I visited a farm-machinery distributor who sells by catalogue to spraying contractors and large farms. They want a folding heavy-lift multirotor drone for crop spraying, 1,000 a year. Their customers treat steep or wet fields that a tractor cannot enter, and they work from a van.

**Work**
- Payload: 50 kg of liquid, sprayed out in under 4 minutes.
- At least 5 minutes in the air on one battery, starting with a full tank.
- Ready to fly without liquid: 45 kg.
- Droplet size is set from the ground during flight, without changing the dose.
- The pilot needs a forward view, light for night work, and warning of obstacles and of height over the crop.

**Size and handling**
- With the rotors turning: within 3.2 × 3.2 m.
- Folded: within 1.3 m wide, 1.1 m long and 1.4 m high.
- It folds by hand without tools, with no push above 100 N. An arm must not drop on the person folding it, nor come loose in flight.
- The filler is no more than 1.2 m above the ground.

**Ground and weather**
- Only the landing gear may come lower than 250 mm, because of stubble.
- It survives a 2 g landing with a full tank.
- It works in rain, spray drift and farm chemicals, and is rinsed with a hose.

**Battery**
The dealers stock a 66.6 V, 30 Ah pack, and the drone must take it. Its case is 270 × 146 × 360 mm and it weighs 13.5 kg. It has a guide groove up each end, and contacts that face down from an overhang at the back. It must lift out upward without tools.

**The maker**
We are a light-alloy and plastics shop. We have no composite lay-up and no frame welders.

**Design reasoning**

## What 95 kg in the air asks for

The mass budget is 45 + 50 = 95 kg. I size for 100 kg, because light parts tend to grow. Four rotors then carry about 245 N each in a hover. For gusts and climbing I want nearly twice that, so 450 N per rotor is the structural load case. The second case is a 2 g landing with a full tank, or about 490 N per leg. Emptying 50 litres in 4 minutes takes 12.5 l/min; I plan 16.

## Choosing the layout

| Choice | Taken | Weighed against it | Why the other loses |
|---|---|---|---|
| Rotors | four, 1.22 m | six in the 3.2 m square | With 0.35 m between tips they shrink to 0.86 m. Disc area falls from 4.7 to 3.5 m², and ideal hover power rises by a sixth |
| Hinge pins | leaning 14° | upright | The hinge pins on one flank are 633 mm apart and the arms reach 715 mm, so the folded arms would meet at one height |
| Frame corner | one casting with beam spigots, leg seat and hinge | plates and a separate hinge | More bolted joints in the path of 320 N m; welding is ruled out |
| Tank | through the frame | slung under it | A full tank would hang on fastenings in a soft plastic wall; in the frame its shoulders rest on the beams |
| Spraying | spinning discs | pressure nozzles | A nozzle ties droplet size to pressure, and so to dose |

The front arms fold aft and down, the rear arms forward and up. The front rotor centres drop about 245 mm and the rear ones rise 260 mm, so the arms pass. The front pair folds first. The price of four rotors is that the loss of one in flight cannot be survived. So the flight controller must keep the drone inside a field cleared of people, with a border as wide as it can fall, still to be worked out.

## The arm root

Full thrust gives 450 N × 0.715 m = 322 N m at the hinge. Lift presses the top of the joint together and pulls on the lower ear: 322 N m / 0.07 m = 4.6 kN. A 10 mm pin sees 4,600 / 78.5 = 59 MPa in shear, and the 14 mm ear sees 33 MPa in bearing.

Fork and knuckle are hollow, so leads and hose pass inside. General walls are 3.5 mm; the corner's floor is 7 mm, because it carries the leg.

The arm is a 50 × 46 mm carbon tube. At the knuckle's mouth it sees 450 N × 607 mm / 3,480 mm³ = 78 MPa. The side beams are 60 × 30 × 2 mm box. At the 15 mm holes for the tank's pegs they see 450 N × 732 mm / 4,020 mm³ = 82 MPa.

## Holding an arm open, shut and halfway

An over-centre handle pulls the faces together through a link and a stack of disc springs, with 1.2 kN. That gives 1,200 × cos 22° × 0.07 m = 78 N m. The arm's own weight pulls the joint open with 4.95 kg × 9.81 × 0.54 m = 26 N m per g, so the joint stays shut to about 3 g. The handle rests 20° past dead centre, and a springy hook catches its tip.

With the latch open, the leaning pin lets gravity turn the arm with 26 × sin 14° = 6.3 N m. Two disc springs press the lug between friction washers with 1.8 kN: 2 × 1,800 N × 8 mm × 0.28 = 8 N m. But the upper washer counts only while the pin stands still, and nothing keeps the pin from turning. The lower one alone gives 4 N m, so an arm can drop even on level ground.

## Lift motors

A hover needs about 14 N m at 2,300 rpm, and 450 N needs about 25 N m at 3,100 rpm. The 136 × 20 mm outrunner gives 15 N m continuously and 28 at peak. It drives the propeller directly, without a reducer. Two 6003 bearings stand 36 mm apart between centres. A circlip under the lower one passes the thrust into the base.

Each motor draws about 56 A in a hover and 140 A at peak, against a controller rated 120 A and 200 A at peak. Each folding blade pulls outward with 0.17 kg × 0.28 m × (325 rad/s)² = 5 kN, on a steel bush round an M8 screw.

## From tank to droplets

The tank rests on the side beams, located by four pegs with a cross screw in each. Its load centre lies 70 mm ahead of the middle; the battery sits 197 mm behind it. As the tank empties the balance moves aft, and the rear rotors take a larger share.

Two 8 l/min pumps feed one pair of discs each, through a flowmeter. At 4 l/min and 15,000 rpm an 82 mm disc needs 0.067 kg/s × 1,571 rad/s × (0.041 m)² = 0.18 N m; its motor gives 0.2. Disc speed sets the droplets and pump speed sets the dose.

## Leads and hoses across the fold

Two copper bars behind the battery feed a 10 mm² pair to each arm, with the frame's beams as ducts. Leads and hose cross each hinge in a 22 mm sleeve, on the side far from the pin. A loose coil inside the arm gives up the 75 mm that folding takes. The power compartment in the tail is sealed. The nose only drains, so everything in it is potted or IP67.

## What each piece is made of

| Pieces | Material | Process, and what it asks |
|---|---|---|
| Forks, knuckles | A356 | investment casting round soluble cores; 0.8 mm stock on machined faces |
| Beams, legs, skids, bars | 6061-T6 | sawn stock, drilled in jigs |
| Motor mounts | 6061-T6 | own extrusion, so one constant section |
| Motor bases, caps, cans | 6061-T6 | turned, some then milled |
| Hinge and latch pins; rotor shafts | 420; 303 stainless | turned |
| Avionics deck, controller trays, stalk brackets | 5052-H32 | laser-cut; all but the trays bent |
| Nose, tail, pod and pump covers | ASA | injection moulded; draft, with cross holes formed by slides or drilled |
| Tees, saddles, discs | PA6-GF30 | injection moulded |
| Tank | HDPE | rotation moulded; ports are spun in afterwards |
| Bus bars | copper | laser-cut, tapped, tinned |

Whether a thousand sets a year carry the moulds and wax tools is still to be costed. Arm tubes, blades, stators, controllers, pumps, radars, camera and lamp are bought.

## Building and servicing

The beams are bonded and screwed to the corners first. Landing gear, battery cradle and tail follow, then arms, nose, tank, battery and blades. Each motor is built on the bench. The tank lifts out with its pumps after four peg screws, four hoses and one plug. The filter bowl unscrews from below. The battery lifts out when a sprung plunger is pulled.

## Check against the brief

None of the changes I call for is in the model that follows. The flight limit, weight, motor heat, hinge brakes, forks, landing loads, stalks, edge liners and the battery's match hold up its release.

- **50 kg payload:** to be tested. Hover takes 14 of the motor's 15 N m, a thin margin, so the windings' heat at full weight on a hot day must be worked out before release.
- **Sprayed out in 4 minutes:** met, 50 / 16 = 3.1 minutes at the pumps' rated flow.
- **5 minutes in the air:** to be tested. 30 Ah at about 245 A gives 7 minutes, with no reserve.
- **45 kg ready to fly:** missed. Frame, tank, covers and electronics 16.2 + battery 13.5 + arms 15.0 + rotors 4.8 = 49.5 kg, before cables, which take a full machine just past the 100 kg that I size for. Covers, landing gear and arms must lose 4.5 kg, the cables' weight and what stronger forks add; if they can't, would the buyer take a heavier drone?
- **Droplet control; view, light and warning:** equipment fitted, to be tested.
- **3.2 m square:** met, 2.79 × 2.86 m.
- **Folded size:** met, about 1.13 × 0.96 × 1.20 m. The folded blades need loose holders for the road, which are not part of this design.
- **Folding by hand:** missed, as an arm can drop on level ground, and sooner on a slope; the effort is to be tested. I expect about 80 N at the latch handle. The hinge springs must press twice as hard, and the pin's shoulder must reach the upper friction washer through a steel one that cannot turn in the fork. On a 10° slope the arm then pulls with 26 × sin 24° = 10.6 N m against 16 of friction, and folding takes (16 + 10.6) / 0.715 = 37 N at the rotor.
- **Arms secure in flight:** to be tested. I estimate 155 MPa in the forks against a yield of 200 MPa, and more at sharp inner corners. The forks need thicker walls and rounded inner corners, sized for fatigue too, which adds weight. The first castings need a proof load. The cam will also bed into its cast saddle; the link's lock nut takes that up.
- **Filler height:** met, 1.06 m to the top of the cap.
- **Stubble:** met with the arms spread, 317 mm under the rear radar's hanger; missed when folded, as the front discs then hang about 200 mm above the ground. It has to be folded on clear ground until the stalks are 60 mm shorter: 60 × cos 22° = 56 mm more room, at the price of spraying nearer the rotors.
- **2 g landing:** to be tested. A leg sees 490 N × 145 mm = 71 N m, or 78 MPa, if all four feet share. On a slope one skid lands first, and its two legs see 2 × 78 = 156 MPa. The leg seats and the tank's shoulders must still be worked out for that.
- **Rain, chemicals, rinsing:** to be tested. Sleeve and hoses pass tumbled cast edges without grommets. These edges need liners, as a chafed lead could short the battery.
- **Battery:** the case fits, 270 mm in a 273 mm cradle, and lifts out by hand. The brief gives no size for grooves or contacts, and no current. The dealers must confirm that their pack suits the guides and socket, and that it gives 245 A steadily and 4 × 140 for the lift motors + 34 for the rest = 594 A at peak.
- **No lay-up or frame welding:** met, as the carbon parts are bought and the frame is bonded and screwed.
- **1,000 a year:** not costed.

design.py (build123d, millimetres) builds the pieces and their assembly, and ends with product, the parts list, where each made piece names the folder of its shop programs. Its other words: bodies: what moves as one, the first standing still; joins: how the copies of a body hold; joints: a tree, each at 0 in the pose drawn; stops: copies that meet at the end of a range; followers: pushed along until they touch; springs: their two ends; cables: drawn only; order: each copy with the way it comes from, and how far; show: about six seconds of the product at work; limbs: a latch, tab or flap that bends as part of its piece; carries: the load of its use; yearly: how many are made in a year; spec: the ratings, loads, sizes and flows of such a product; drives: what moves each axis; tools: tool points with their payload; balances: it walks, flies, swims or balances. Part 1 of 6:

FILE: design.py
import math
from functools import cache

from build123d import *


# ---- Layout. The nose points to -y. Arms count round from the corner at -x, -y.
MOTOR_X, MOTOR_Y, ARM_Z = 794, 812, 803
ARM_SWEEP = 41  # from the x axis
ARM_REACH = 715  # from the hinge's seam to the rotor
ROTOR_CANT = 5  # about the arm, which adds to the yaw torque
QUARTERS = [(-1, -1), (-1, 1), (1, 1), (1, -1)]
PIN_LEAN = 14  # front arms fold aft and down, rear arms forward and up
FOLD = {-1: 120, 1: 126}  # front, rear
PARKED = [74, 76, 68, 64]  # heading of each folded propeller

DRAFT, SHUT_OFF = 0.75, 3.5  # of the mouldings, and of their windows' edges
TAPER = math.tan(math.radians(DRAFT))

# ---- Frame
BEAM_W, BEAM_H, BEAM_WALL, BEAM_Z = 30, 60, 2, 780
BEAM_TOP = BEAM_Z + BEAM_H / 2
SIDE_X, SIDE_END = 185, 240
CROSS_Y, CROSS_END = 290, 135
CROSS_FACE = CROSS_Y + BEAM_W / 2
SPIGOT_L, SPIGOT_PLAY, SPIGOT_CHAMFER, SPIGOT_SCREWS = 32, 0.4, 0.8, (8, 24)  # the adhesive fills the play that extruded box section needs
WAY_W, WAY_Z, WAY_R = 20, 15, 6  # cable ways in the spigots
PORT_D, PORT_X, SHELL_BOLT_X, SOCKET_BOLT_X, ACCESS_D = 40, 76, 43, 30, 10  # holes in the crossbeams
GUSSET_BOLT_X = 119  # through a crossbeam into a spigot
STUB_L, HOSE_HOLE_AT, HOSE_HOLE_D = 33, (178, 279), 28  # the beams' section runs on into each corner, and the hose comes in through its floor
CORNER_FLOOR, LEG_PAD, LEG_BOSS = 7, (50, 10), (18, 21)  # a corner's floor carries the leg, on a pad that backs the whole seat and runs into the wall

# ---- Hinge. x runs out along the arm from the seam, and y toward the pin. Both halves are cut from one rounded body, given by points that lie ROOT_EDGE under its skin.
ROOT_EDGE, ROOT_WALL, ROOT_CORE_R = 12, 3.5, 4
CORNER_PLAN, CORNER_Z = [(-46, -16), (-108, -16), (-116, 8), (-100, 28), (-46, 30)], (-43, -3)
NECK_POINTS = [(-62, -14, -7), (-62, 27, -7), (-56, -14, -40), (-56, 27, -40), (-16, -17, 17), (-16, 17, 17), (14, -15, 17), (14, 15, 17),
               (-27, -17, -55), (-27, 14, -55), (6, -17, -36)]
NECK_END, NECK_END_R, NECK_SIDES = 52, 14, 10  # it dives into the barrel
ROOT_ROOM = (18, 11)  # the hollow ends at this y and z beside the seam, which leaves metal for the hinge pin and the latch
FORK_DEPTH, ARM_WAY_D, SOCKET_LIP = 42, 42, 4
PIN_D, PIN_Y, PIN_ENDS, PIN_PROUD, PIN_TAP = 10, 35, (16, -46), 0.6, 13
PIN_TOP, PIN_HEAD_D, PIN_SEAT, PIN_SEAT_D = 26, 14, -52, 21  # its thick end slides in the upper ear
PIN_BUSH_D, PIN_BUSH_GRIP, PIN_BUSH_L, PIN_PLAY = 12, 0.04, 15, 0.3  # two bushes pressed into the lug, and the play under the upper ear
EAR_R, EAR_GAP, EAR_FACES, FLANK_FLARE = 12, 0.5, (8, -38), 20  # the ears lie flush with the skin, and the folded flanks meet their shoulders
SPACER_T, SPACER_D, BRAKE_D, BRAKE_L, BRAKE_FREE = 1.5, 22, 20, 2.4, 2.65  # two disc springs press the lug between friction washers with 1.8 kN: 8 N m against the arm's 6.3
LUG_LOW, LUG_L = EAR_FACES[1] + SPACER_T, EAR_FACES[0] - EAR_FACES[1] - 2 * SPACER_T - PIN_PLAY
PIN_SHOULDER, PIN_FOOT = EAR_FACES[0] - PIN_PLAY, PIN_SEAT - BRAKE_L
BARREL_D, BARREL_END, SOCKET_FLOOR, KEY_SEAT, KEY_SEAT_D = 56, 108, 22, 29, 11
CAST_STOCK = 0.8  # on the faces and bores that are machined
TUBE_D, TUBE_WALL, TUBE_PAST, TUBE_KEY = 50, 2, 30, (36, -12)
TUBE_PORT_X, TUBE_PORT_D = -106, 25  # from the rotor
ARM_PORT = ARM_REACH + TUBE_PORT_X
ROOT_PIN, CAM_PIN = (-15, 19), (45, 43)
LATCH_PIN_D, ROOT_PIN_L, CAM_PIN_L, SADDLE_LAND = 8, 23, 21, 23
LINK_L, LINK_AF, LINK_END, LINK_TAIL, LINK_THREAD, LINK_SLOT, LINK_STOP, LINK_LIFT = 86, 6, 14.5, 22, 12.3, 8, 2.05, 68
LINK_START, LINK_HOLE = -3.7, 4.1  # M4 at both ends; the tail slides in the cam pin
STACK_D, STACK_SEAT, STACK_SEAT_W, STACK_L, STACK_FREE = 10, 3, 10.4, 7.6, 8.2  # four sets of three nested disc springs under a lock nut: 1.2 kN shut, 1.5 at dead centre
DRAW = (-0.3, 0.3)  # of the cam pin along the link, from its shoulder until the springs are nearly flat
SADDLE_SLOT, SADDLE_FLOOR = 9, LINK_AF / 2 + 0.03  # under the link, which rests there, so the cam can't roll down its saddle
LINK_SLOPE = math.degrees(math.atan2(CAM_PIN[1] - ROOT_PIN[1], CAM_PIN[0] - ROOT_PIN[0]))
CAM_R, CAM_THROW, CAM_PAST = 11, 2.5, 20  # the eccentric rests this many degrees past dead centre, which is 0.15 down from it
HANDLE_W, HANDLE_L, HANDLE_TIP, HANDLE_LIFT = 22, 68, -2, 120
HANDLE_BACK, HANDLE_REST = [(52, 1, 20), (26, 13, 20)], (52, 60)
HANDLE_SLOT, HANDLE_SLOT_END, HANDLE_POCKET_END, HANDLE_ROOF = 10.6, 4.9, 21, 10  # room for the springs and their nut
HANDLE_CORE, HANDLE_CORE_W, HANDLE_CORE_R, HANDLE_CORE_ROOF = (24, 48), 17, 4.5, 1  # from below
SAFETY_L, SAFETY_W, SAFETY_T, SAFETY_GAP, SAFETY_BARB, SAFETY_OPEN = 12, 18, 1.3, 0.5, 1.2, 8  # the barrel's end ring has a hook that snaps over the shut handle's tip
SAFETY_X = CAM_PIN[0] + HANDLE_L + SAFETY_GAP

# ---- Pod. z runs up the rotor's axis from the arm's axis.
MOUNT_L, MOUNT_R, MOUNT_TOP, MOUNT_TABLE, MOUNT_HALF, MOUNT_SLIT, MOUNT_EAR = 60, 28, 33, 5, 54, 4, 11
MOTOR_BOLTS = [(x, y) for x in (-21, 21) for y in (-47, 47)]
MOUNT_DRAINS, MOUNT_DRAIN_D, FEET_NOTCH = [(0, s * 40) for s in (-1, 1)], 22, (32, 11)  # through table and tray; the feet are cut away between their screws
CLAMP_BOLTS = [(x, 35) for x in (-14, 14)]
MOUNT_KEY_X, MOUNT_KEY_L = 12, 10  # a set screw stands in the tube's hole for its arm's cant, and the tray covers it
BRACKET_BOLTS = [(x, y) for x in (-23, 23) for y in (-22, 22)]
TRAY_T, ESC_X, ESC_HALF, ESC_H, ESC_R = 2, (-154, -88), 37, 30, 8
TRAY_TOP = MOUNT_TOP + TRAY_T
ESC_BOLTS = [(x, y) for x in (-146, -92) for y in (-31, 31)]
REST_L, REST_WALL, REST_EAR = 10, 2, 4  # the ring that props the speed controller's far end on the arm
POD_WALL, POD_FLOOR, POD_DECK, POD_MOUTH_R = 2, -36, 49, 69
POD_ROWS = [  # height, half outline from the outboard end
    (POD_FLOOR, [(72, 24), (48, 38), (0, 42), (-55, 42), (-92, 36)]),
    (-12, [(83, 26), (56, 70), (0, 84), (-55, 68), (-92, 46)]),
    (28, [(86, 26), (58, 72), (0, 86), (-55, 70), (-92, 48)]),
    (POD_DECK, [(78, 24), (56, 58), (0, 79), (-55, 62), (-92, 46)])]
COWL_R, COWL_ROWS = 12, [  # the rounded cowl over the speed controller, by points that lie COWL_R under its skin
    (-10, [(-92, 22), (-104, 22), (-113, 12)]), (28, [(-92, 45), (-119, 45), (-126, 38)]),
    (50, [(-93, 45), (-119, 45), (-126, 38)]), (60, [(-100, 39), (-118, 39), (-124, 33)])]
COLLAR_R, COLLAR_X = 34, (-139, -84)
POD_SCREWS, POD_SCREW_SEAT, POD_NUT_SEAT = [(-112, -36), (73, 24)], 4, 12  # x, z
POD_SLOT = (-38, 35, 7, 13)  # an air slot in each flank: x, z and size
FEET_HALF = 26
# ---- Lift motor
BASE_FLANGE_T, BASE_COLUMN_D, BASE_COLLAR, BASE_WAY_D = 8, 44, (52, 3), 29  # the stator sits on the collar
BASE_LEG = [(28, 52, 6), (18, 55, 4), (7, 29, 6.5)]  # one of the flange's four legs
STATOR_D, STATOR_BORE, STATOR_Z, STATOR_SLOTS, POLES = 136, 48, (64, 84), 36, 42
BEARING_BORE, BEARING_D, BEARING_W, BEARING_Z = 17, 35, 10, (41, 77)  # 6003-2RS
BEARING_SPACER_D, BEARING_SPRING, SHAFT_SEAT_D = 20, (29, 34.6, 1.7), 18  # the inner rings are pressed on, the outer ones slide and a wave spring preloads them
CLIP_GROOVE_D, CLIP_T, SHAFT_LOW, SHAFT_BORE, SHAFT_HEAD_D, SHAFT_HEAD_H = 16.2, 1, 37, 11, 23, 2  # DIN 471 17 x 1
SHAFT_ROOF, BASE_DRAIN = 3, (6, 3)  # the shaft is bored from below and closed on top; a groove across the base drains the room under the bearing
CAN_D, CAN_WALL, CAN_Z, MOTOR_TOP, CAP_T = 150, 1.5, (50, 98), 103, 10
CAP_WINDOWS, CAP_WINDOW_R, CAP_SPOKE, CAP_BLADE_SPOKE, CAP_NOTCHES, CAP_NOTCH_W, CAP_NOTCH_DEPTH = 6, (33, 70), 7, 20, 12, 12, 2.5
PROP_D, BLADE_Y, BLADE_ROOT_R, BLADE_ROOT_T, HUB_T = 1220, 42, 17, 10, 5  # 48 x 18 inch: 250 N for 14 N m at 2300 rpm, 450 N for 25 N m at 3100
BUSH_D, BUSH_BORE, BLADE_WASHER_D, WAVE_GAP = 12, 8.1, 30, 2.2  # a blade pulls on its bush with 5 kN
BLADE_Z = MOTOR_TOP + SPACER_T
HUB_Z = BLADE_Z + BLADE_ROOT_T + SPACER_T + WAVE_GAP
HUB_POST_D, HUB_POSTS = 12, [(x, y) for x in (-20, 20) for y in (-18.8, 18.8)]
BLADE_ROWS = [(30, 30, 8, 0), (62, 36, 8, 4), (115, 70, 9, 19), (190, 94, 9, 17), (330, 80, 7, 11), (480, 56, 5, 8), (PROP_D / 2 - BLADE_Y, 24, 2.5, 7)]  # station, chord, thickness, pitch angle
# ---- Stalk and atomiser
BRACKET_SIDE, BRACKET_HALF, BRACKET_T = [(-82, -47, 3), (-16, -100, 12), (22, -100, 12), (72, -54, 12)], 34, 2
BRACKET_WINDOW = (-54, 40, 40, 8)  # x, size and radius
STALK_D, STALK_WALL, STALK_Z, STALK_PIN_Z, STALK_PIN_D = 35, 1.5, (-252, POD_FLOOR), -74, 12
SADDLE_H, SADDLE_W, SADDLE_WALL, SADDLE_SLIT, SADDLE_DRAW = 32, 18, 2.4, 4, 0.5  # the pin is so much short of each cheek, so its screws draw two saddles onto the stalk
HOSE_X, HOSE_D, VALVE_D, VALVE_Z = 49, 12, 16, (-92, POD_FLOOR)
WHIP_AT, WHIP_SEAT, WHIP_L, WHIP_STUD = (59, -17.5), POD_FLOOR - BRACKET_T, 126, 7
COVER_D, COVER_TOP, COVER_SHOULDER, COVER_SEAT, COVER_WALL = 60, -224, -252, -289.5, 2
HOUSING_Z, HOUSING_D, HOUSING_FLOOR, HOUSING_BOLT_R = (-349, -292), 52, -326, 24
HOUSING_CORES, HOUSING_CORE_D, HOUSING_CORE_R = (70, 110, 160, 200, 250, 290), 10.5, 19.2
HOUSING_SCREW_Z, HOUSING_SCREW_TAP = -338, 7.5  # a screw under each flute blanks a hole for a spray guard
WALL_CORES, WALL_CORE_D, WALL_CORE_R, WALL_CORE_L = [a + b for a in range(0, 360, 90) for b in (-23, 0, 23)], 8, 23.5, 26  # round the motor
SPINNER_D, SPINNER_L, SPINNER_BOLT_Y = 36, 70, 12.5  # 3670 motor: 4 l/min flung off at 15000 rpm takes 0.175 N m
FEED_Z, FEED_SEAT, FEED_X, FEED_D, FEED_REACH, ELBOW_GRIP = -335, 24, 12, 5, 22, 16
G18_D, G18_PITCH, G18_DRILL = 9.73, 0.907, 8.8  # G1/8
SHIELD_D, SHIELD_T = 90, 1.5
DISC_D, DISC_Z, DISC_VANES, DISC_HUB_TOP = 82, (-368, -354), 24, -357
DISC_EYE_R, DISC_T, DISC_VANE_T = 18, 1.6, 1.4

# ---- Landing gear
LEG_Y, LEG_SPLAY, LEG_D, LEG_WALL, LEG_L = 283, 11.4, 30, 1.5, 732  # the length runs from the skid's axis to the corner
SKID_X, SKID_Z, SKID_CHAMFER, FOOT_D, FOOT_L = 359, 32, 0.4, 64, 108
FOOT_WALL, FOOT_SEAT, FOOT_BOLTS = 2.6, 17.3, [(-32, 0), (32, 0), (0, 24)]  # along the skid and up the leg
LEG_SOCKET_D, LEG_SOCKET_L, LEG_SOCKET_FLOOR, LEG_SOCKET_BOLT, LEG_SEAT_D = 37, 62, 8, 40, 38
BAR_Z, FRONT_BAR, REAR_BAR, BAR_END, BAR_BOLT, TEE_CLAMP, TEE_END, TEE_HALF = 419, 20, 25, 238, 198, 249, 185, {-1: 14, 1: 15}
TEE_COLLAR, TEE_SLIT, TEE_LUG, TEE_ROUND, TEE_LEAN = (36, 38), 2, 9.6, {-1: 5, 1: 14.5}, 0.01  # across and long; front, rear; the draft of the faces that clamp
PLATE_T, PLATE_BOLT_X = 2.5, 85
LAMP_L, LAMP_Y, LAMP_Z, LENS_T = 288, (-329, -297), (417, 478), 6
RADAR_D, RADAR_Y, RADAR_L, RADAR_BOLT = 74, -234, 84, 19
REAR_RADAR_D, REAR_RADAR_X, REAR_RADAR_Z, HANGER_T = 70, (-52, 22), 355, 14
HANGER_WALL, HANGER_SEAT, HANGER_NECK = 2.4, 9, 9  # it is hollow at the back
HANGER_X = REAR_RADAR_X[1] + HANGER_T / 2

# ---- Nose. Rows: height, front, half width of the front face, half width, front end of the side.
SHELL_WALL, NOSE_BACK = 2.2, 274
CHEEK_ROWS = [(680, 444, 96, 172, 400), (740, 476, 94, 179.2, 427), (814, 482, 94, 180.2, 429)]
HOOD_ROWS = [(770, 479.2, 94, 180.2, 428.2), (814, 478.6, 94, 179.6, 427.6), (868, 471, 95, 178, 421), (884, 463, 94, 176.5, 414), (898, 436, 92, 172, 394), (905, 385, 90, 166, 350)]
CHIN_ROWS = [(613, 402, 92, 140, 376), (716, 456, 94, 173, 406)]
CHIN_PANEL = [(96, 670), (80, 710)]  # the recess round the camera: half width, height
BROW_SCOOPS = [  # a sunk panel, and the dip between the shoulders: half width, y and z of the corners of each floor and mouth
    [(53, -475, 820), (89, -461, 905), (67, -489, 806), (103, -475, 905)], [(76, -480, 880), (66, -260, 900), (136, -480, 904), (126, -260, 924)]]
NOSE_SEAM, SEAM_STEP = [(-560, 774), (-418, 774), (-345, 809), (-200, 809)], [(84, 773), (68, 781)]  # it steps up under the brow's panel: half width, height
HOOD_SCREWS, CHEEK_SCREWS = [(-405, 813), (-358, 813)], [(-405, 769), (-348, 769)]  # y, z
ANTENNA_X, ANTENNA_Y, ANTENNA_Z, ANTENNA_D, ANTENNA_H = 146, -364, 920, 39, 48
CAMERA_Z, CAMERA_OUT, CAMERA_D, CAMERA_W, CAMERA_CHEEK, CAMERA_BOLT_X, CAMERA_LEAD, CAMERA_TILT = 680, 26, 40, 64, 10, 18, 12, 15
CAMERA_WALL, CAMERA_FOOT = 2, 3  # the cheeks are hollow from behind
PAYLOAD_AT, PAYLOAD_BOLT_X, GLAND_AT = (-34, -305), 24, (56, -305)
DECK_Z, DECK_T, DECK_FLANGE, DECK_WAY_Y, DECK_WAY_D = 756, 2, (51, 800), -338, 25
DECK_NOSE, WING_X, WING_Y, WING_TOP = (90, -466), 177.1, (-334, -416), 820  # the wings carry both covers
DECK_WINDOWS = [(0, -358, 76, 36), *[(s * 112, -385, 34, 44) for s in (-1, 1)], *[(s * 66, -420, 30, 56) for s in (-1, 1)]]  # x, y and size
GUSSET_T, GUSSET_X, GUSSET_TAB_X, GUSSET_FOOT_X, GUSSET_Y, GUSSET_Z = 3, 141, 110, 160, (-334, -412), (774, 806)  # they stay the deck against the front beam
RIB_T, RIB_HALF, RIB_Y, RIB_W, RIB_H = 1.5, 160, -402, 20, 22  # an angle under the deck, from gusset to gusset
GUSSET_SCREWS, RIB_SCREWS = [(153, y) for y in (-342, RIB_Y)], [(x, RIB_Y) for x in (44, 153)]
NOSE_DRAIN, DRAIN_D = (0, -385), 5
FC_AT, FC_SIZE, PAD_T = (0, -425), (74, 54, 18), 3
RADIO_AT, RADIO_SIZE, GNSS_AT, GNSS_SIZE = (112, -385), (50, 70, 24), (-112, -385), (44, 60, 16)
HUB_AT, HUB_SIZE, BOARD_T, BOARD_INSET = (0, -358), (110, 60), 1.6, 4.5
POT_LIFT, POT_COVER, POT_WALL, POT_GAP, POT_EAR = 3.5, 6, 1.4, 0.5, 9  # the hub and spray boards are potted in trays, so deep over the board
PLUG_SIZES = {2: (8, 7), 3: (8.4, 9), 4: (8.4, 11), 6: (12.8, 10), 8: (12.5, 12)}  # JST JWPF sealed headers, by their poles
ROUND_PLUG_D, PLUG_H, PLUG_FLOOR = 9, 16, 7  # M8 sockets; the mouths of both kinds stand clear of the resin
HUB_PLUGS = {name: (kind, poles, (13 * (i - 3), y)) for y, row in (  # no two that differ in supply or signal take the same plug
    (21, [("speed controller 1", "Sealed", 2), ("speed controller 2", "Sealed", 2), ("payload", "Sealed", 4), ("supply", "Round", 4), ("rear radar", "Sealed", 4),
          ("speed controller 3", "Sealed", 2), ("speed controller 4", "Sealed", 2)]),
    (-21, [("satellite receiver", "Round", 6), ("camera", "Sealed", 3), ("flight bus", "Sealed", 8), ("flight motors", "Round", 5), ("lamp", "Round", 3),
           ("front radar", "Sealed", 4), ("radio", "Sealed", 6)])) for i, (name, kind, poles) in enumerate(row)}
# ---- Tail. Rows: height, half width, back.
TAIL_SEAM, TAIL_BACK, TAIL_FRONT = 812, 400, CROSS_FACE + 1.8  # the front wall squeezes the beam's grommets from 2.2
TAIL_SLOPE, TAIL_CORNER = 19, (42, 27)  # the seam rises forward over the battery's socket, and the front corners pass the frame's
TAIL_RIM = TAIL_SEAM + (TAIL_BACK - TAIL_FRONT) * math.tan(math.radians(TAIL_SLOPE))
TAIL_HALF, TAIL_ROWS, TAIL_COVER_ROWS = 190, [(682, 175, 390), (700, 188.5, 398.5)], [(853, 185, 395), (856, 163, 392), (875, 150, 384)]
TAIL_LIP, TAIL_GROOVE_PLAY, TAIL_STRIP = 4, 0.5, 3  # the shell's rim stands between two lips of the cover, and squeezes a sponge strip by a third
TAIL_SCREWS, TAIL_EAR_T, TAIL_EAR_TIP = [(x, TAIL_BACK + 7.5) for x in (-140, 0, 140)] + [(x, TAIL_FRONT - 7.5) for x in (-90, 90)], 3, 6
TAIL_BOLT_Z, TAIL_PAD_W, TAIL_PAD_H, TAIL_WASHER, TAIL_STUD = 15, 16, 52, (5.3, 16, 1.5), (25, 9)  # two rows of bolts, and a stud in each spigot
TAIL_PORT_D, TAIL_LAND_D, PORT_SEAL_L = 33, 48, 5
PORT_LANES = {"rear plus": (-4.2, 5.5, 7), "rear minus": (4.2, 5.5, 7), "front plus": (-4.2, -5.5, 7), "front minus": (4.2, -5.5, 7),  # outward, up and diameter
              "rear atomiser": (0, 12.5, 4), "front atomiser": (0, -12.5, 4), "nose": (6.5, -12, 4), "flight": (-6.5, -12, 3)}
TAIL_DRAINS, TAIL_PILOT_L = [(s * 160, 352) for s in (-1, 1)], 8.5
POWER_AT, POWER_SIZE, POWER_Z = (-35, 350), (140, 64), 692
POWER_PLUGS = {name: (15 * (i - 2.5), 21) for i, name in enumerate(("atomiser 1", "atomiser 2", "payload", "atomiser 3", "atomiser 4", "battery", "converter"))}
POWER_INLET, POWER_INLET_PITCH, POWER_PIN_D = (-50, -14), 7.2, 4.5  # an XT60 plug
CONVERTER_AT, CONVERTER_SIZE = (95, 351), (74, 56, 22)
FLIGHT_SUPPLY_AT, FLIGHT_SUPPLY_SIZE = (-136, 352), (34, 40, 16)
BUS_X, BUS_Y, BUS_W, BUS_HEAD, BUS_T = 22, {-1: 350, 1: 324}, 18, 32, 6  # the plus cables pass 13 in front of the minus bar
BUS_Z, BUS_LUGS, BUS_FEEDS, BUS_POSTS = (722, 813, 833), (800, 786, 772, 758), (744, 730), (-8, 8)  # the feeds are the power board's and the flight supply's
FUSE_PITCH, FUSE_TAB, FUSE_BODY, FUSE_NUT = 30, (11, 0.8), (12, 12, 7), (10, 3.2)  # bolt-down fuses on the plus bar
CARRIER_WALL, CARRIER_Z = 2.5, sum(BUS_FEEDS) / 2  # it props the fuses' far ends
LUG_SIZES = {10: (2, 6.8, 4.8, 10.5), 4: (1, 5.4, 3.4, 8), 1: (0.8, 3.4, 1.7, 6)}  # for so many mm2: the palm's thickness, and the barrel's outside, bore and length
SOCKET_H, SOCKET_HALF, SOCKET_POST_Z, POST_HALF, SOCKET_SEAL_W = 26, 44, 823, (15, 7), 4.5
CONTACTS = [(8 * (i - 2.5), 0, 2, 18, 16) for i in range(6)] + [(x, y, 1, 6, 10) for x in (-26, 26) for y in (-5, 5)]  # x, y and size of the power and data blades
SOCKET_PILOT_X, SOCKET_PILOT_D, SOCKET_PILOT_H = 36, 8, 24  # two tapered pilots centre the pack before the blades meet it
# ---- Battery
BATTERY_HALF, BATTERY_Y, BATTERY_Z = 135, (124, 270), (542, 902)
CRADLE_T, CRADLE_Y, CRADLE_BOLTS, CRADLE_GAP, CRADLE_REACH = 3, (152, 232), (162, 196), 1.5, 196  # 18 MPa at the flanges for each g
CRADLE_HOLE_D, CRADLE_HOLES_X, CRADLE_HOLES_Z = 36, (-96, -48, 0, 48, 96), (575, 620, 700, 745)  # for lightness and air
GUIDE_W, GUIDE_T, GUIDE_Z, GUIDE_SCREWS = 24, 8, (640, 856), (660, 790)  # they take the pack before it meets its catch
GUIDE_SLOT = (104, 12)  # between its screws
GUIDE_PLAY, GUIDE_FLARE, CATCH_RAMP = 0.8, (4, 30), (6, 18)  # lead-ins at the pack's foot: depth and height
PLUNGER_D, PLUNGER_PITCH, PLUNGER_THREAD, PLUNGER_PIN, PLUNGER_TRAVEL = 10, 1, 17, 5, 5  # the battery's catch
CATCH_Y, CATCH_GAP, CATCH_BLOCK, CATCH_SCREW_Y = 215, 0.8, (15, 34, 25), 12
CATCH_X, CATCH_Z = BATTERY_HALF + CATCH_GAP + PLUNGER_THREAD, BEAM_TOP + CRADLE_T + CATCH_BLOCK[2] / 2
# ---- Tank. Rows: height, half width, front, back, front corner, rear corner, all inside an edge radius of TANK_R.
TANK_R, TANK_WALL, TANK_FLOOR = 12, 3, 508
TANK_LOW = [(TANK_FLOOR + TANK_R, 148, -36, 86, 8, 8), (590, 149, -198, 87, 10, 8), (645, 150, -231, 88, 32, 8), (850, 152, -234, 90, 33, 8)]
TANK_TOP = [  # the shoulder's skin: height, half width, front, back, front and rear radius
    (BEAM_TOP, 198, -255, 109, 112, 26), (850, 225, -263, 118, 150, 35), (915, 223, -261, 116, 148, 33), (987, 198, -239, 105, 126, 32), (1001, 156, -210, 76, 98, 28)]
SHOULDER_EDGES = (10, 24, 24, 24, 20)  # the radius along each of its rows
RECESS_HALF, RECESS_FLANK, RECESS_SLOPE, RECESS_SINK = 94, 35, 31, 16  # between two cheeks, the lower front makes room for the pumps
NECK_AT, NECK_LEAN, NECK_D, NECK_MOUTH = (62, -135, 1013), 4, 210, 164
GASKET_T, GASKET_GAP = 3, 2  # closed-cell EPDM, squeezed by a third
RING_D, RING_H, RING_PITCH, RING_THREAD, FILLER_D, FILLER_Z, FILLER_RIBS = 214, 25, 6.4, 3, 228, (8, 32), 6
RING_FLANGE, RING_WALL, RING_LIP, THREAD_Z, THREAD_W, THREAD_FLANK = 3.5, 5, (1, 1.4), 14, 3.5, 0.2  # the cap's gasket is pressed into a groove between two lips
FILLER_WALL, FILLER_RIB_T, FILLER_RIB_TURN, FILLER_LUG, VENT_HOLE_D = 3, 4.4, 15, 10, 12  # a lug of so many degrees, under a window, runs in the neck's thread beside each grip
CAP_GASKET_T, CAP_GASKET_GRIP, CAP_SQUEEZE = 3, 0.4, 0.3  # soft closed-cell EPDM: 60 N at 25 kPa, or 5 N m on the cap
TANK_BOSSES, BOSS_D, BOSS_H = [(x, y) for x in (-62, 62) for y in (-14, 62)], 20, 14
PEG_X, PEG_Y, PEG_D, PEG_H, PEG_PLAY = 182, 80, 14, 16, 1  # they locate the tank on the side beams
PEG_BOLT, PEG_NECK_D, PEG_GROOVE = (6.5, 6.5), 8, 5  # a cross screw, so far out and down, lies in each peg's groove and holds the tank down
RIVET_NUT_D, RIVET_NUT_HEAD, RIVET_NUT_L, RIVET_NUT_NECK = 6, (6.9, 0.5), 10, (4.7, 5.5)
TANK_PORTS, TANK_PORT_D, TANK_PORT_H, TANK_HOLE_D = [(0, -16), (36, 24)], 32, 12, 22  # outlet and level sensor
PROBE_L = 480  # the level sensor reaches above a full load
BLEED_UP, BLEED_PORT_D, BLEED_PORT_H, BLEED_HOLE_D = 36, 20, 4, 14  # each pump's air goes back into the tank, so far up its front bevel
BLEED_SPIGOT, BLEED_VALVE, BLEED_VALVE_Z, BLEED_BORE, BLEED_TAP = 19, (8, 10), 7, 5, 8  # a non-return cartridge in each port keeps air out of an idle pump
BLEED_D, BLEED_ELBOW, VOLUTE_Z, VENT_R = 6, (10, 22), -41, 22  # hose, the elbow's height and reach, and the nipple on top of the volute
SUMP_HALF, SUMP_FRONT, SUMP_FLOOR, SUMP_TOP, SUMP_EDGE, SUMP_LEAN = 88, -233, 416, 572, 6, 0.0096
SUMP_SIDE = [(SUMP_FRONT, 600), (SUMP_FRONT, 462), (-110, SUMP_FLOOR), (62, SUMP_FLOOR), (99, 462), (101, 600)]
SUMP_RIM = [(-300, SUMP_TOP), (-145, SUMP_TOP), (-36, TANK_FLOOR - 1.5), (170, TANK_FLOOR - 1.5)]
PUMP_AT, PUMP_D, PUMP_END, PUMP_BOLT = (-186, 528), 60, 102, 37
OUTLET_X, OUTLET_D, OUTLET_L, PUSH_IN = SUMP_HALF + VOLUTE_Z, 16, 29, 12  # each pump's outlet is a push-in socket for the 10 hose
FILTER_AT, REAR_TEE_AT, FRONT_TEE_AT = TANK_PORTS[0], (OUTLET_X, -68, 456), (68, 564)
METER_D, METER_L, METER_BOLT_X, METER_RISE, FRONT_METER_AT, REAR_METER_Y = 24, 48, 19, 2, (9, 467), -129  # one after each pump
SUMP_SEAT, INLINE_Z, INLET_TEE_HALF, TEE_EYE = 429, 49, 30, (-15, -14)
FILTER_SEAT, FILTER_D, FILTER_BOLT_X, FILTER_REACH, FILTER_HATCH_D = 460, 44, 35, 24, 54  # its bowl unscrews downward through the housing's floor
STEM_D, STEM_RING, STEM_RING_Z, BOWL_THREAD = 18, (15, 2), 502, (36, 3, 8)  # its stem plugs into the tank as the housing goes up
SUCTION_D, LINE_D, COUPLER_Z = 16, 10, (-12, 22)  # hoses 16 x 12 for 16 l/min and 10 x 8 for 8
TEE_RISE = LINE_D / 2 + 3.5
SPRAY_AT, SPRAY_SIZE, SUMP_PORT, SUMP_PORT_D, INLET_TEE_TURN = (0, 38), (90, 46), (68, 478), 24, 140
SPRAY_PLUGS = {name: ("Sealed", poles, (12 * (i - 2.5), 10.5))
               for i, (name, poles) in enumerate((("supply", 6), ("pump 1", 4), ("flowmeter 1", 3), ("flowmeter 2", 3), ("pump 2", 4), ("level", 3)))}
POTTED = {"hub": (HUB_AT, HUB_SIZE, DECK_Z + DECK_T, HUB_PLUGS), "spray": (SPRAY_AT, SPRAY_SIZE, SUMP_SEAT, SPRAY_PLUGS)}  # centre, size, seat and sockets

# ---- Standard parts
PITCH = {3: 0.5, 4: 0.7, 5: 0.8, 6: 1, 8: 1.25, 16: 1.5}
CLEAR = {3: 3.4, 4: 4.5, 5: 5.5, 6: 6.6, 8: 9}
CAP_HEAD = {3: 5.5, 4: 7, 5: 8.5, 6: 10, 8: 13}
BUTTON_HEAD = {3: 5.7, 4: 7.6, 5: 9.5, 6: 10.5, 8: 14}
NUT = {3: (5.5, 4), 4: (7, 5), 5: (8, 6.2), 8: (13, 9.2)}
WASHER_T, CLINCH_D = 1.6, 4.2
GROMMET = {25: (19, 31, 2), 40: (32, 48, 2.2)}  # hole: bore, flange and its thickness, for a wall of 2
PILOT = {2.9: 2.3, 3.5: 2.8, 4.2: 3.3}

UP, DOWN = (Align.CENTER, Align.CENTER, Align.MIN), (Align.CENTER, Align.CENTER, Align.MAX)
PX, NX, PY, NY, PZ, NZ = (1, 0, 0), (-1, 0, 0), (0, 1, 0), (0, -1, 0), (0, 0, 1), (0, 0, -1)


# ======== Features that many pieces share

def sin(degrees):
    return math.sin(math.radians(degrees))


def cos(degrees):
    return math.cos(math.radians(degrees))


def facing(point, way):
    """A place whose z axis points that way."""
    return Location(Plane(point, z_dir=way))


def drill(places, d, depth):
    """Holes that go in against the z axis of each place."""
    with Locations(*places):
        Cylinder(d / 2, depth, align=DOWN, mode=Mode.SUBTRACT)


def tap(places, m, depth):
    """Blind threads, with room for the tap's lead."""
    drill(places, m, depth)
    drill(places, m - PITCH[m], depth + 2 * PITCH[m])


def post(places, d, height, mode=Mode.ADD):
    with Locations(*places):
        Cylinder(d / 2, height, align=UP, mode=mode)


def block(x, y, z, mode=Mode.ADD):
    """A box between pairs of coordinates."""
    with Locations((sum(x) / 2, sum(y) / 2, sum(z) / 2)):
        Box(abs(x[1] - x[0]), abs(y[1] - y[0]), abs(z[1] - z[0]), mode=mode)


def outline(points, plane=Plane.XY, r=0):
    """A polygon on a plane. A third number in a point is that corner's own radius."""
    turning = sum(a[0] * b[1] - a[1] * b[0] for a, b in zip(points, [*points[1:], points[0]]))
    with BuildSketch(plane) as sketch:
        Polygon(*[p[:2] for p in (points if turning > 0 else points[::-1])], align=None)
        for x, y, radius in [(*p, r)[:3] for p in points]:
            if radius:
                fillet(sketch.vertices().sort_by_distance((x, y))[0], radius)
    return sketch.sketch


def turned(profile, mode=Mode.ADD):
    """Revolves a profile of (radius, z) about the z axis."""
    revolve(outline(profile, Plane.XZ), Axis.Z, mode=mode)


def inset(points, by):
    """A convex outline, drawn in on all sides."""
    corners = [Vector(p) for p in points]
    middle = sum(corners, Vector()) / len(corners)
    normals = [(b - a).cross(Vector(PZ)).normalized() for a, b in zip(corners, corners[1:] + corners[:1])]
    normals = [n if n.dot(middle - c) > 0 else -n for n, c in zip(normals, corners)]
    return [tuple(c + (m + n) * by / (1 + m.dot(n)))[:2] for c, m, n in zip(corners, normals[-1:] + normals, normals)]


def skin(rows, r, wall, rises, lean=0):
    """A faceted body through rows of (height, outline), with blended corners. With a wall it is the room inside, whose rows
    rise by these shares of the wall. With a lean its floor and roof close in toward +y."""
    leans = [lean, *[0] * (len(rows) - 2), -lean]
    planes = [Plane(Pos(0, 0, z + rise * wall) * Rot(angle, 0, 0)) for (z, points), rise, angle in zip(rows, rises, leans)]
    return Solid.make_loft([outline(inset(points, wall), plane, max(r - wall, 1)).wire() for (z, points), plane in zip(rows, planes)], ruled=True)


def blended(room, wall, end):
    """The room inside a shell, with its floor (0) or its roof (-1) rounded into the sides by half the wall."""
    return room.fillet(wall / 2, room.faces().sort_by(Axis.Z)[end].edges()) if wall else room


def boss(places, d, height, mode=Mode.ADD):
    """Moulded posts or cored holes, of that diameter at each place. They widen against its z axis."""
    with Locations(*places):
        Cone(d / 2 + height * TAPER, d / 2, height, align=DOWN, mode=mode)


def pebble(points, r):
    """The smallest convex body round these points, grown by that radius."""
    with BuildPart() as part:
        ConvexPolyhedron(points)
        offset(amount=r, kind=Kind.ARC)
    return part.part


def beyond(line, z):
    """All that lies between a line in y, z and that height."""
    with BuildPart() as part:
        extrude(outline([*line, (line[-1][0], z), (line[0][0], z)], Plane.YZ), 300, both=True)
    return part.part


def about_x(half):
    return half + [(x, -y, *r) for x, y, *r in half[::-1]]


def about_y(half):
    return half + [(-x, y, *r) for x, y, *r in half[::-1]]


def touching(point, r, side):
    """Where a line from the point touches a circle about the origin."""
    angle = math.degrees(math.atan2(point[1], point[0]) + side * math.acos(r / math.hypot(*point)))
    return r * cos(angle), r * sin(angle)


def corners_of(size, at=(0, 0)):
    """The four fixing holes of a circuit board."""
    return [(at[0] + i * (size[0] / 2 - BOARD_INSET), at[1] + j * (size[1] / 2 - BOARD_INSET)) for i, j in QUARTERS]


def ears_of(size, at=(0, 0)):
    """The two fixing holes of a cased module."""
    return [(at[0], at[1] + s * (size[1] / 2 + 5)) for s in (-1, 1)]


# ======== Standard parts

@cache
def screw(m, length, head_d, head_h, dome):
    with BuildPart() as part:
        Cylinder(head_d / 2, head_h, align=UP)
        chamfer(part.edges().sort_by(Axis.Z)[-1], dome)
        Cylinder(m / 2, length, align=DOWN)
        with BuildSketch(Plane.XY.offset(head_h)):
            RegularPolygon(head_d * 0.22, 6, major_radius=False)
        extrude(amount=-head_h * 0.55, mode=Mode.SUBTRACT)
    return part.part


def cap_screw(m, length):
    return screw(m, length, CAP_HEAD[m], m, m / 10)


def button_screw(m, length):
    return screw(m, length, BUTTON_HEAD[m], 0.55 * m, 0.36 * m)


@cache
def set_screw(m, length):
    with BuildPart() as part:
        Cylinder(m / 2, length, align=DOWN)
        with BuildSketch():
            RegularPolygon(m / 4, 6, major_radius=False)
        extrude(amount=-m / 2, mode=Mode.SUBTRACT)
    return part.part


def tapping_screw(d, length):
    return screw(d, length, 1.9 * d, 0.83 * d, 0.3 * d)


@cache
def nut(m, across, height):
    with BuildPart() as part:
        with BuildSketch():
            RegularPolygon(across / 2, 6, major_radius=False)
            Circle(m / 2, mode=Mode.SUBTRACT)
        extrude(amount=height)
    return part.part


def lock_nut(m):
    return nut(m, *NUT[m])


@cache
def ring(bore, d, height, low=0):
    with BuildPart() as part:
        turned([(bore / 2, low), (d / 2, low), (d / 2, low + height), (bore / 2, low + height)])
    return part.part


@cache
def make_dome_nut():
    with BuildPart() as part:
        add(nut(5, 8, 4))
        turned([(2.5, 4), (3.8, 4), (3.8, 10, 3.5), (0, 10), (0, 6), (2.5, 6)])
    return part.part


@cache
def make_rivet_nut():
    r, (head, high), (neck, deep) = RIVET_NUT_D / 2, RIVET_NUT_HEAD, RIVET_NUT_NECK
    with BuildPart() as part:
        turned([(neck / 2, high), (head / 2, high), (head / 2, 0), (r, 0), (r, 0.4 - RIVET_NUT_L), (r - 0.4, -RIVET_NUT_L), (2, -RIVET_NUT_L), (2, -deep), (neck / 2, -deep)])
    return part.part


@cache
def make_clinch_nut():
    with BuildPart() as part:
        turned([(1.5, -0.9), (CLINCH_D / 2, -0.9), (CLINCH_D / 2, 0), (3.15, 0), (3.15, 1.5), (1.5, 1.5)])
    return part.part


@cache
def o_ring(bore, cord):
    return Torus((bore + cord) / 2, cord / 2)


@cache
def grommet(hole):
    """For a wall that lies from z = 0 down to -2."""
    (bore, flange, lip), r = GROMMET[hole], hole / 2
    with BuildPart() as part:
        turned([(bore / 2, lip, 0.4), (flange / 2, lip, 0.8), (flange / 2, 0), (r, 0), (r, -2), (flange / 2, -2), (flange / 2, -2 - lip, 0.8), (bore / 2, -2 - lip, 0.4)])
    return part.part


@cache
def make_circlip():
    with BuildPart() as part:
        with BuildSketch():
            with Locations((0, 0.5)):
                Circle(CLIP_GROOVE_D / 2 + 1.8)
            with Locations((0, -9.2)):
                RectangleRounded(10, 4.6, 1.5)
            Circle(CLIP_GROOVE_D / 2, mode=Mode.SUBTRACT)
            with Locations((0, -10)):
                Rectangle(3.3, 8, mode=Mode.SUBTRACT)
            with Locations((-3.3, -9.6), (3.3, -9.6)):
                Circle(0.85, mode=Mode.SUBTRACT)
        extrude(amount=CLIP_T)
    return part.part


def lug_barrel(size, along):
    return facing((10 + along, 0, LUG_SIZES[size][1] / 2 + 0.1), PX)


@cache
def cable_lug(size):
    palm, d, bore, length = LUG_SIZES[size]
    with BuildPart() as part:
        with BuildSketch():
            with Locations((3.5, 0)):
                SlotOverall(18, 11)
            Circle(3.2, mode=Mode.SUBTRACT)
        extrude(amount=palm)
        post([lug_barrel(size, 0)], d, length)
        drill([lug_barrel(size, length)], bore, length - 1.5)
    return part.part


@cache
def make_gland():
    with BuildPart() as part:
        turned([(4, -8), (8, -8), (8, 0), (7.6, 0), (7.6, 5.5), (10.6, 5.5), (10.6, 19), (7.6, 25), (4, 25)])
        add(nut(15, 19, 3.5))
    return part.part


# ======== Frame and hinges

def arm_place(sx, sy):
    """The seam of a hinge, with x out along the arm."""
    heading = math.degrees(math.atan2(sy * sin(ARM_SWEEP), sx * cos(ARM_SWEEP)))
    return Pos(sx * MOTOR_X, sy * MOTOR_Y, ARM_Z) * Rot(0, 0, heading) * Pos(-ARM_REACH, 0, 0)


def leg_place(sx, sy):
    """Where a leg's axis meets the skid's, with z up the leg and x outward."""
    return Pos(sx * SKID_X, sy * LEG_Y, SKID_Z) * Rot(0, 0, 90 - 90 * sx) * Rot(0, -LEG_SPLAY, 0)


def spigot_screws(sx, sy):
    return ([facing((sx * (SIDE_X + BEAM_W / 2), sy * (SIDE_END - k), BEAM_Z), (sx, 0, 0)) for k in SPIGOT_SCREWS]
            + [facing((sx * (CROSS_END - k), sy * (CROSS_Y - BEAM_W / 2), BEAM_Z), (0, -sy, 0)) for k in SPIGOT_SCREWS])


def beam(length):
    """Box section along x."""
    with BuildPart() as part:
        with BuildSketch(Plane.YZ):
            RectangleRounded(BEAM_W, BEAM_H, BEAM_WALL)
            Rectangle(BEAM_W - 2 * BEAM_WALL, BEAM_H - 2 * BEAM_WALL, mode=Mode.SUBTRACT)
        extrude(amount=length / 2, both=True)
    return part.part


def beam_holes(kind):
    """Place, diameter and depth of each hole in a beam, whose -y face takes the spigot screws."""
    end = SIDE_END if kind == "side" else CROSS_END
    holes = [(facing((s * (end - k), -BEAM_W / 2, 0), NY), CLEAR[5], 4) for s in (-1, 1) for k in SPIGOT_SCREWS]
    upward = [(facing((s * x, 0, -BEAM_H / 2), NZ), BEAM_H) for x in {"side": CRADLE_BOLTS, "front": (), "rear": (SOCKET_BOLT_X,)}[kind] for s in (-1, 1)]
    outward = [(facing((s * SHELL_BOLT_X, -BEAM_W / 2, z), NY), BEAM_W) for z in {"side": (), "front": (0,), "rear": (-TAIL_BOLT_Z, TAIL_BOLT_Z)}[kind] for s in (-1, 1)]
    for place, across in upward + outward:  # the heads pass the near wall and bear inside the far one
        holes += [(place, ACCESS_D, 4), (place, CLEAR[5], across)]
    holes += [(facing((s * GUSSET_BOLT_X, BEAM_W / 2, 0), PY), CLEAR[5], 4) for s in (-1, 1) if kind != "side"]
    for s in (-1, 1) if kind == "side" else ():
        holes += [(Pos(s * PEG_Y, SIDE_X - PEG_X, BEAM_H / 2), PEG_D + PEG_PLAY, 4), (peg_bolt(s, -1), RIVET_NUT_D, 4), (peg_bolt(s, 1), CLEAR[4], 4)]
    return holes


def peg_bolt(s, face):
    """On that face of a side beam. The screw lies in the groove of a tank's peg, and its tip in the inner wall."""
    return facing((s * (PEG_Y + PEG_BOLT[0]), face * BEAM_W / 2, BEAM_H / 2 - PEG_BOLT[1]), (0, face, 0))


def drilled_beam(kind):
    with BuildPart() as part:
        add(beam(2 * (SIDE_END if kind == "side" else CROSS_END)))
        for place, d, depth in beam_holes(kind):
            drill([place], d, depth)
        if kind != "side":
            drill([facing((s * PORT_X, BEAM_W / 2, 0), PY) for s in (-1, 1)], PORT_D, BEAM_WALL)
    return part.part


@cache
def make_side_beam():
    return drilled_beam("side")


def make_front_beam():
    return drilled_beam("front")


def make_rear_beam():
    return drilled_beam("rear")


def pin_plane(end, height):
    """Square to the hinge pin of a front (-1) or rear (1) arm, with its origin on the pin."""
    return Plane(Rot(0, end * PIN_LEAN, 0) * Pos(0, PIN_Y, height))


def rotated(point, degrees):
    return point[0] * cos(degrees) - point[1] * sin(degrees), point[0] * sin(degrees) + point[1] * cos(degrees)


def in_corner():
    """Takes the frame's corner at -x, +y into the coordinates of its arm."""
    return arm_place(-1, 1).inverse()

def spigot_seats():
    """Where the two beams end, with z pointing into each."""
    return [in_corner() * Location(Plane(point, x_dir=PZ, z_dir=way)) for point, way in (((-SIDE_X, SIDE_END, BEAM_Z), NY), ((-CROSS_END, CROSS_Y, BEAM_Z), PX))]


def leg_seat():
    return in_corner() * leg_place(-1, 1) * Pos(0, 0, LEG_L) * Rot(180, 0, 0)


def spigot_taps():
    """Place and depth of each M5 thread."""
    places = [(p, 14) for p in spigot_screws(-1, 1)] + [(facing((-GUSSET_BOLT_X, CROSS_FACE, BEAM_Z), PY), 10)]
    return [(in_corner() * place * Pos(0, 0, -BEAM_WALL - SPIGOT_PLAY), depth) for place, depth in places]


def root_pin_mouth():
    return facing((ROOT_PIN[0], -KEY_SEAT, ROOT_PIN[1]), NY)


def neck_body(end, wall=0):
    """It swells round the hinge pin, and runs from the corner up into the barrel."""
    pin = [tuple(pin_plane(end, w).origin + Vector(0, PIN_PROUD, 0)) for w in PIN_ENDS]
    nose = [(NECK_END, NECK_END_R * cos(a), NECK_END_R * sin(a)) for a in range(0, 360, 360 // NECK_SIDES)]
    return pebble(NECK_POINTS + pin + nose, ROOT_EDGE - wall)


def corner_body(wall=0, floor=0):
    return pebble([(x, y, z) for x, y in CORNER_PLAN for z in (CORNER_Z[0] + floor - wall, CORNER_Z[1])], ROOT_EDGE - wall)


def hinge_side(end, way, stock):
    """All that belongs to the fork (-1) or the knuckle (1): its side of the seam, and the round about the pin."""
    far, flare = 200, FLANK_FLARE * (way > 0)
    foot, tip = [(way * u, v) for u, v in (rotated(p, -flare) for p in ((0, EAR_R), (60, EAR_R)))]
    seam = [(-way * stock, -far), (-way * stock, -EAR_R - 2 * EAR_GAP), (0, -EAR_R - 2 * EAR_GAP)] if stock else [(0, -far)]
    with BuildSketch(pin_plane(end, -far / 2)) as sketch:
        add(outline([(0, 0), foot, tip, (tip[0], far), (way * far, far), (way * far, -far), *seam][::way]))
        Circle(EAR_R)
    with BuildPart() as part:
        extrude(sketch.sketch, far, dir=pin_plane(end, 0).z_dir)
    return part.part


def fold_room(end, way, height):
    """What the other half sweeps out of the fork (-1) or the knuckle (1). Its flank comes to rest on the straight shoulder."""
    turn = FOLD[end] - FLANK_FLARE * (way < 0)
    shoulder = [rotated(p, turn) for p in ((0, EAR_R), (40, EAR_R))]
    with BuildSketch(pin_plane(end, height)) as sketch:
        add(outline([(-way * u, v) for u, v in [(0, 0), *shoulder, (20, 40), (20, 0)]]))
        Circle(EAR_R + EAR_GAP)
    return sketch.sketch


def root_room(end, reach):
    """The neck's hollow, up to that x."""
    with BuildPart() as part:
        extrude(outline([(-40, -80), (ROOT_ROOM[0], -80), (*ROOT_ROOM, ROOT_CORE_R), (-40, ROOT_ROOM[1])], Plane.YZ.offset(reach)), -100)
        block((-100, -FORK_DEPTH + 10), (-60, 60), (-80, 40))
        add(neck_body(end, ROOT_WALL), mode=Mode.INTERSECT)
    return part.part


@cache
def fork_room(end):
    """The hollow that the cables pass, from both spigots to the seam."""
    with BuildPart() as part:
        add([corner_body(ROOT_WALL, CORNER_FLOOR), root_room(end, SOCKET_FLOOR)])
        post([leg_seat() * Pos(0, 0, -LEG_PAD[1])], LEG_PAD[0], 2 * LEG_PAD[1], Mode.SUBTRACT)
        post([leg_seat() * Pos(0, 0, -LEG_BOSS[1])], *LEG_BOSS, Mode.SUBTRACT)
        for seat in spigot_seats():
            with BuildSketch(Plane(seat).offset(-2 * ROOT_WALL)):
                with Locations((-WAY_Z, 0), (WAY_Z, 0)):
                    RectangleRounded(WAY_W, WAY_W, WAY_R)
            extrude(amount=SPIGOT_L + 4 * ROOT_WALL)
            with BuildSketch(Plane(seat).offset(-ROOT_WALL)):
                RectangleRounded(BEAM_H - 2 * ROOT_WALL, BEAM_W - 2 * ROOT_WALL, ROOT_CORE_R)
            extrude(amount=2 * ROOT_WALL - STUB_L)
        post([in_corner() * Pos(-HOSE_HOLE_AT[0], HOSE_HOLE_AT[1], BEAM_Z - BEAM_H / 2 - 6)], HOSE_HOLE_D, 14)
    return part.part


@cache
def fork_casting(end, stock):
    """The frame's corner with the fixed half of its hinge. The beams are bonded and screwed to its two spigots."""
    x, z = ROOT_PIN
    with BuildPart() as part:
        add(neck_body(end) & hinge_side(end, -1, stock))
        add(corner_body())
        post([leg_seat() * Pos(0, 0, -ROOT_WALL)], LEG_SOCKET_D, ROOT_WALL + stock)  # the leaning socket bears on it all round
        for seat in spigot_seats():
            with BuildSketch(Plane(seat)):
                RectangleRounded(BEAM_H, BEAM_W, BEAM_WALL)
            extrude(amount=-STUB_L)
            with BuildSketch(Plane(seat)):
                Rectangle(*[size - 2 * (BEAM_WALL + SPIGOT_PLAY) for size in (BEAM_H, BEAM_W)])
            extrude(amount=SPIGOT_L)
            chamfer(part.faces().sort_by(seat.z_axis)[-1].edges(), SPIGOT_CHAMFER)
        extrude(fold_room(end, -1, EAR_FACES[1]), EAR_FACES[0] - EAR_FACES[1], dir=pin_plane(end, 0).z_dir, mode=Mode.SUBTRACT)
        add(fork_room(end), mode=Mode.SUBTRACT)
        block((x - LINK_STOP, SOCKET_FLOOR), (-LINK_SLOT / 2, LINK_SLOT / 2), (z - LINK_AF / 2, CAM_PIN[1]), Mode.SUBTRACT)  # the slot's end stops the link upright
    return part.part


@cache
def hinge_fork(end):
    """With its pin toward +y."""
    with BuildPart() as part:
        add(fork_casting(end, 0))
        post([pin_plane(end, 0).location], PIN_HEAD_D, 2 * PIN_TOP, Mode.SUBTRACT)
        drill([pin_plane(end, 0).location], PIN_D, -PIN_FOOT)
        drill([pin_plane(end, PIN_SEAT).location], PIN_SEAT_D, 30)
        drill([root_pin_mouth()], LATCH_PIN_D, KEY_SEAT + ROOT_PIN_L / 2 + 1)
        post([leg_seat()], LEG_SEAT_D, 25, Mode.SUBTRACT)
        tap([leg_seat()], 8, 14)
        for place, depth in spigot_taps():
            tap([place], 5, depth)
    return part.part


def on_link(u, w):
    """A point along and across the link from the handle's pin."""
    return u * cos(LINK_SLOPE) - w * sin(LINK_SLOPE), u * sin(LINK_SLOPE) + w * cos(LINK_SLOPE)


def tube_keys():
    return [facing((TUBE_KEY[0], s * KEY_SEAT, TUBE_KEY[1]), (0, s, 0)) for s in (-1, 1)]


def knuckle_room(end, stock):
    with BuildPart() as part:
        add(root_room(end, SOCKET_FLOOR - SOCKET_LIP))
        post([facing((SOCKET_FLOOR - SOCKET_LIP - 1, 0, 0), PX)], ARM_WAY_D, BARREL_END)
        post([facing((SOCKET_FLOOR + stock, 0, 0), PX)], TUBE_D + 0.2 - 2 * stock, BARREL_END)
    return part.part


@cache
def knuckle_casting(end, stock):
    """The moving half: a socket for the arm, the lug, and a saddle for the latch's cam."""
    face, level, sole, up = -CAM_THROW * cos(CAM_PAST) - CAM_R, CAM_THROW * sin(CAM_PAST), BARREL_D / 2 - 4, pin_plane(end, 0).z_dir
    heel = (sole - CAM_PIN[1] - face * sin(LINK_SLOPE)) / cos(LINK_SLOPE)
    lip, bend, foot = [tuple(a + b for a, b in zip(CAM_PIN, on_link(u, w))) for u, w in ((face + 0.6, level + 4.4), (face, level + 1.8), (face, heel))]
    with BuildPart() as part:
        add(neck_body(end) & hinge_side(end, 1, stock))
        post([facing((SOCKET_FLOOR, 0, 0), PX)], BARREL_D, BARREL_END - SOCKET_FLOOR)
        extrude(outline([(6, sole), (21, lip[1], 6), lip, (*bend, 8), foot], Plane.XZ), SADDLE_LAND / 2, both=True)
        for height, way in ((LUG_LOW + LUG_L, 1), (LUG_LOW, -1)):
            extrude(fold_room(end, 1, height), 40, dir=way * up, mode=Mode.SUBTRACT)
        if stock:
            post([pin_plane(end, LUG_LOW - stock).location], 2 * EAR_R - 1, LUG_L + 2 * stock)
        slot = [(CAM_PIN[0] + x, CAM_PIN[1] + z) for x, z in (on_link(u, w) for u, w in ((-62, -SADDLE_FLOOR), (0, -SADDLE_FLOOR), (0, 15), (-62, 15)))]
        extrude(outline(slot, Plane.XZ), SADDLE_SLOT / 2, both=True, mode=Mode.SUBTRACT)
        post([key * Pos(0, 0, -8) for key in tube_keys()], KEY_SEAT_D - 0.4, 8)
        post(tube_keys(), KEY_SEAT_D, 15, Mode.SUBTRACT)
        add(knuckle_room(end, stock), mode=Mode.SUBTRACT)
    return part.part


@cache
def arm_knuckle(end):
    """With its lug toward +y."""
    with BuildPart() as part:
        add(knuckle_casting(end, 0))
        drill([pin_plane(end, EAR_FACES[0]).location], PIN_BUSH_D, EAR_FACES[0] - EAR_FACES[1])
        with Locations(facing((BARREL_END, 0, 0), PX)):
            CounterSinkHole(TUBE_D / 2, (TUBE_D + 1.2) / 2, 2, 90)
        drill(tube_keys(), 5, 14)
    return part.part


@cache
def make_fork_1():
    return mirror(hinge_fork(-1), Plane.XZ)


def make_fork_2():
    return hinge_fork(1)


@cache
def make_fork_3():
    return mirror(hinge_fork(1), Plane.XZ)


def make_fork_4():
    return hinge_fork(-1)


@cache
def make_knuckle_1():
    return mirror(arm_knuckle(-1), Plane.XZ)


def make_knuckle_2():
    return arm_knuckle(1)


@cache
def make_knuckle_3():
    return mirror(arm_knuckle(1), Plane.XZ)


def make_knuckle_4():
    return arm_knuckle(-1)


@cache
def make_hinge_pin():
    """Its shoulder bears on the upper friction washer, and the disc springs under the fork draw it down."""
    r, head = PIN_D / 2 - 0.02, PIN_HEAD_D / 2 - 0.02
    with BuildPart() as part:
        turned([(0, PIN_FOOT), (r - 0.3, PIN_FOOT), (r, PIN_FOOT + 0.3), (r, PIN_SHOULDER), (head - 0.3, PIN_SHOULDER), (head, PIN_SHOULDER + 0.3), (head, PIN_TOP - 0.5),
                (head - 0.5, PIN_TOP), (0, PIN_TOP)])
        tap([facing((0, 0, PIN_FOOT), NZ)], 6, PIN_TAP)
    return part.part


@cache
def make_hinge_bush():
    with BuildPart() as part:
        add(ring(PIN_D, PIN_BUSH_D + PIN_BUSH_GRIP, PIN_BUSH_L))
        chamfer(part.edges().filter_by(GeomType.CIRCLE), 0.3)
    return part.part


def cross_pin(length, hole):
    with BuildPart() as part:
        Cylinder(LATCH_PIN_D / 2 - 0.02, length)
        chamfer(part.edges().filter_by(GeomType.CIRCLE), 0.4)
        drill([facing((LATCH_PIN_D / 2, 0, 0), PX)], hole, LATCH_PIN_D)
    return part.part


@cache
def make_root_pin():
    return cross_pin(ROOT_PIN_L, 4)


@cache
def make_cam_pin():
    """The springs bear on its flat."""
    with BuildPart() as part:
        add(cross_pin(CAM_PIN_L, LINK_HOLE))
        block((STACK_SEAT, LATCH_PIN_D), (-LATCH_PIN_D, LATCH_PIN_D), (-STACK_SEAT_W / 2, STACK_SEAT_W / 2), Mode.SUBTRACT)
    return part.part


@cache
def make_latch_link():
    with BuildPart() as part:
        Cylinder(2, LINK_L, align=UP)
        chamfer(part.edges().filter_by(GeomType.CIRCLE), 0.5)
        with BuildSketch(Plane.XY.offset(LINK_END)):
            RegularPolygon(LINK_AF / 2, 6, major_radius=False)
        extrude(amount=LINK_L - LINK_END - LINK_TAIL)
    return part.part


@cache
def make_latch_handle():
    cam, rest = on_link(-CAM_THROW * cos(CAM_PAST), CAM_THROW * sin(CAM_PAST)), BARREL_D / 2 - CAM_PIN[1]
    toe = (HANDLE_REST[0] - 6, rest + 1.5)
    back, belly = [tuple(a + b for a, b in zip(cam, touching((p[0] - cam[0], p[1] - cam[1]), CAM_R, side))) for p, side in ((HANDLE_BACK[-1][:2], 1), (toe, -1))]
    with BuildPart() as part:
        with BuildSketch(Plane.XZ):
            add(outline([cam, belly, (*toe, 6), (HANDLE_REST[0], rest), (HANDLE_REST[1], rest), (HANDLE_L, rest + 6, 2), (HANDLE_L, HANDLE_TIP, 0.5), *HANDLE_BACK, back]))
            with Locations(cam):
                Circle(CAM_R)
            Circle(LATCH_PIN_D / 2, mode=Mode.SUBTRACT)
        extrude(amount=HANDLE_W / 2, both=True)
        for end, top in ((HANDLE_SLOT_END, 2 * CAM_R), (HANDLE_POCKET_END, HANDLE_ROOF)):  # the roof's edge stops it open
            with BuildSketch(Plane.XY.offset(top)):
                with Locations((end - 20, 0)):
                    SlotOverall(40, HANDLE_SLOT)
            extrude(amount=-4 * CAM_R, mode=Mode.SUBTRACT)
        extrude(outline(about_x([(x, HANDLE_CORE_W / 2) for x in HANDLE_CORE]), Plane.XY.offset(HANDLE_CORE_ROOF), HANDLE_CORE_R), -2 * CAM_R, mode=Mode.SUBTRACT)
    return part.part
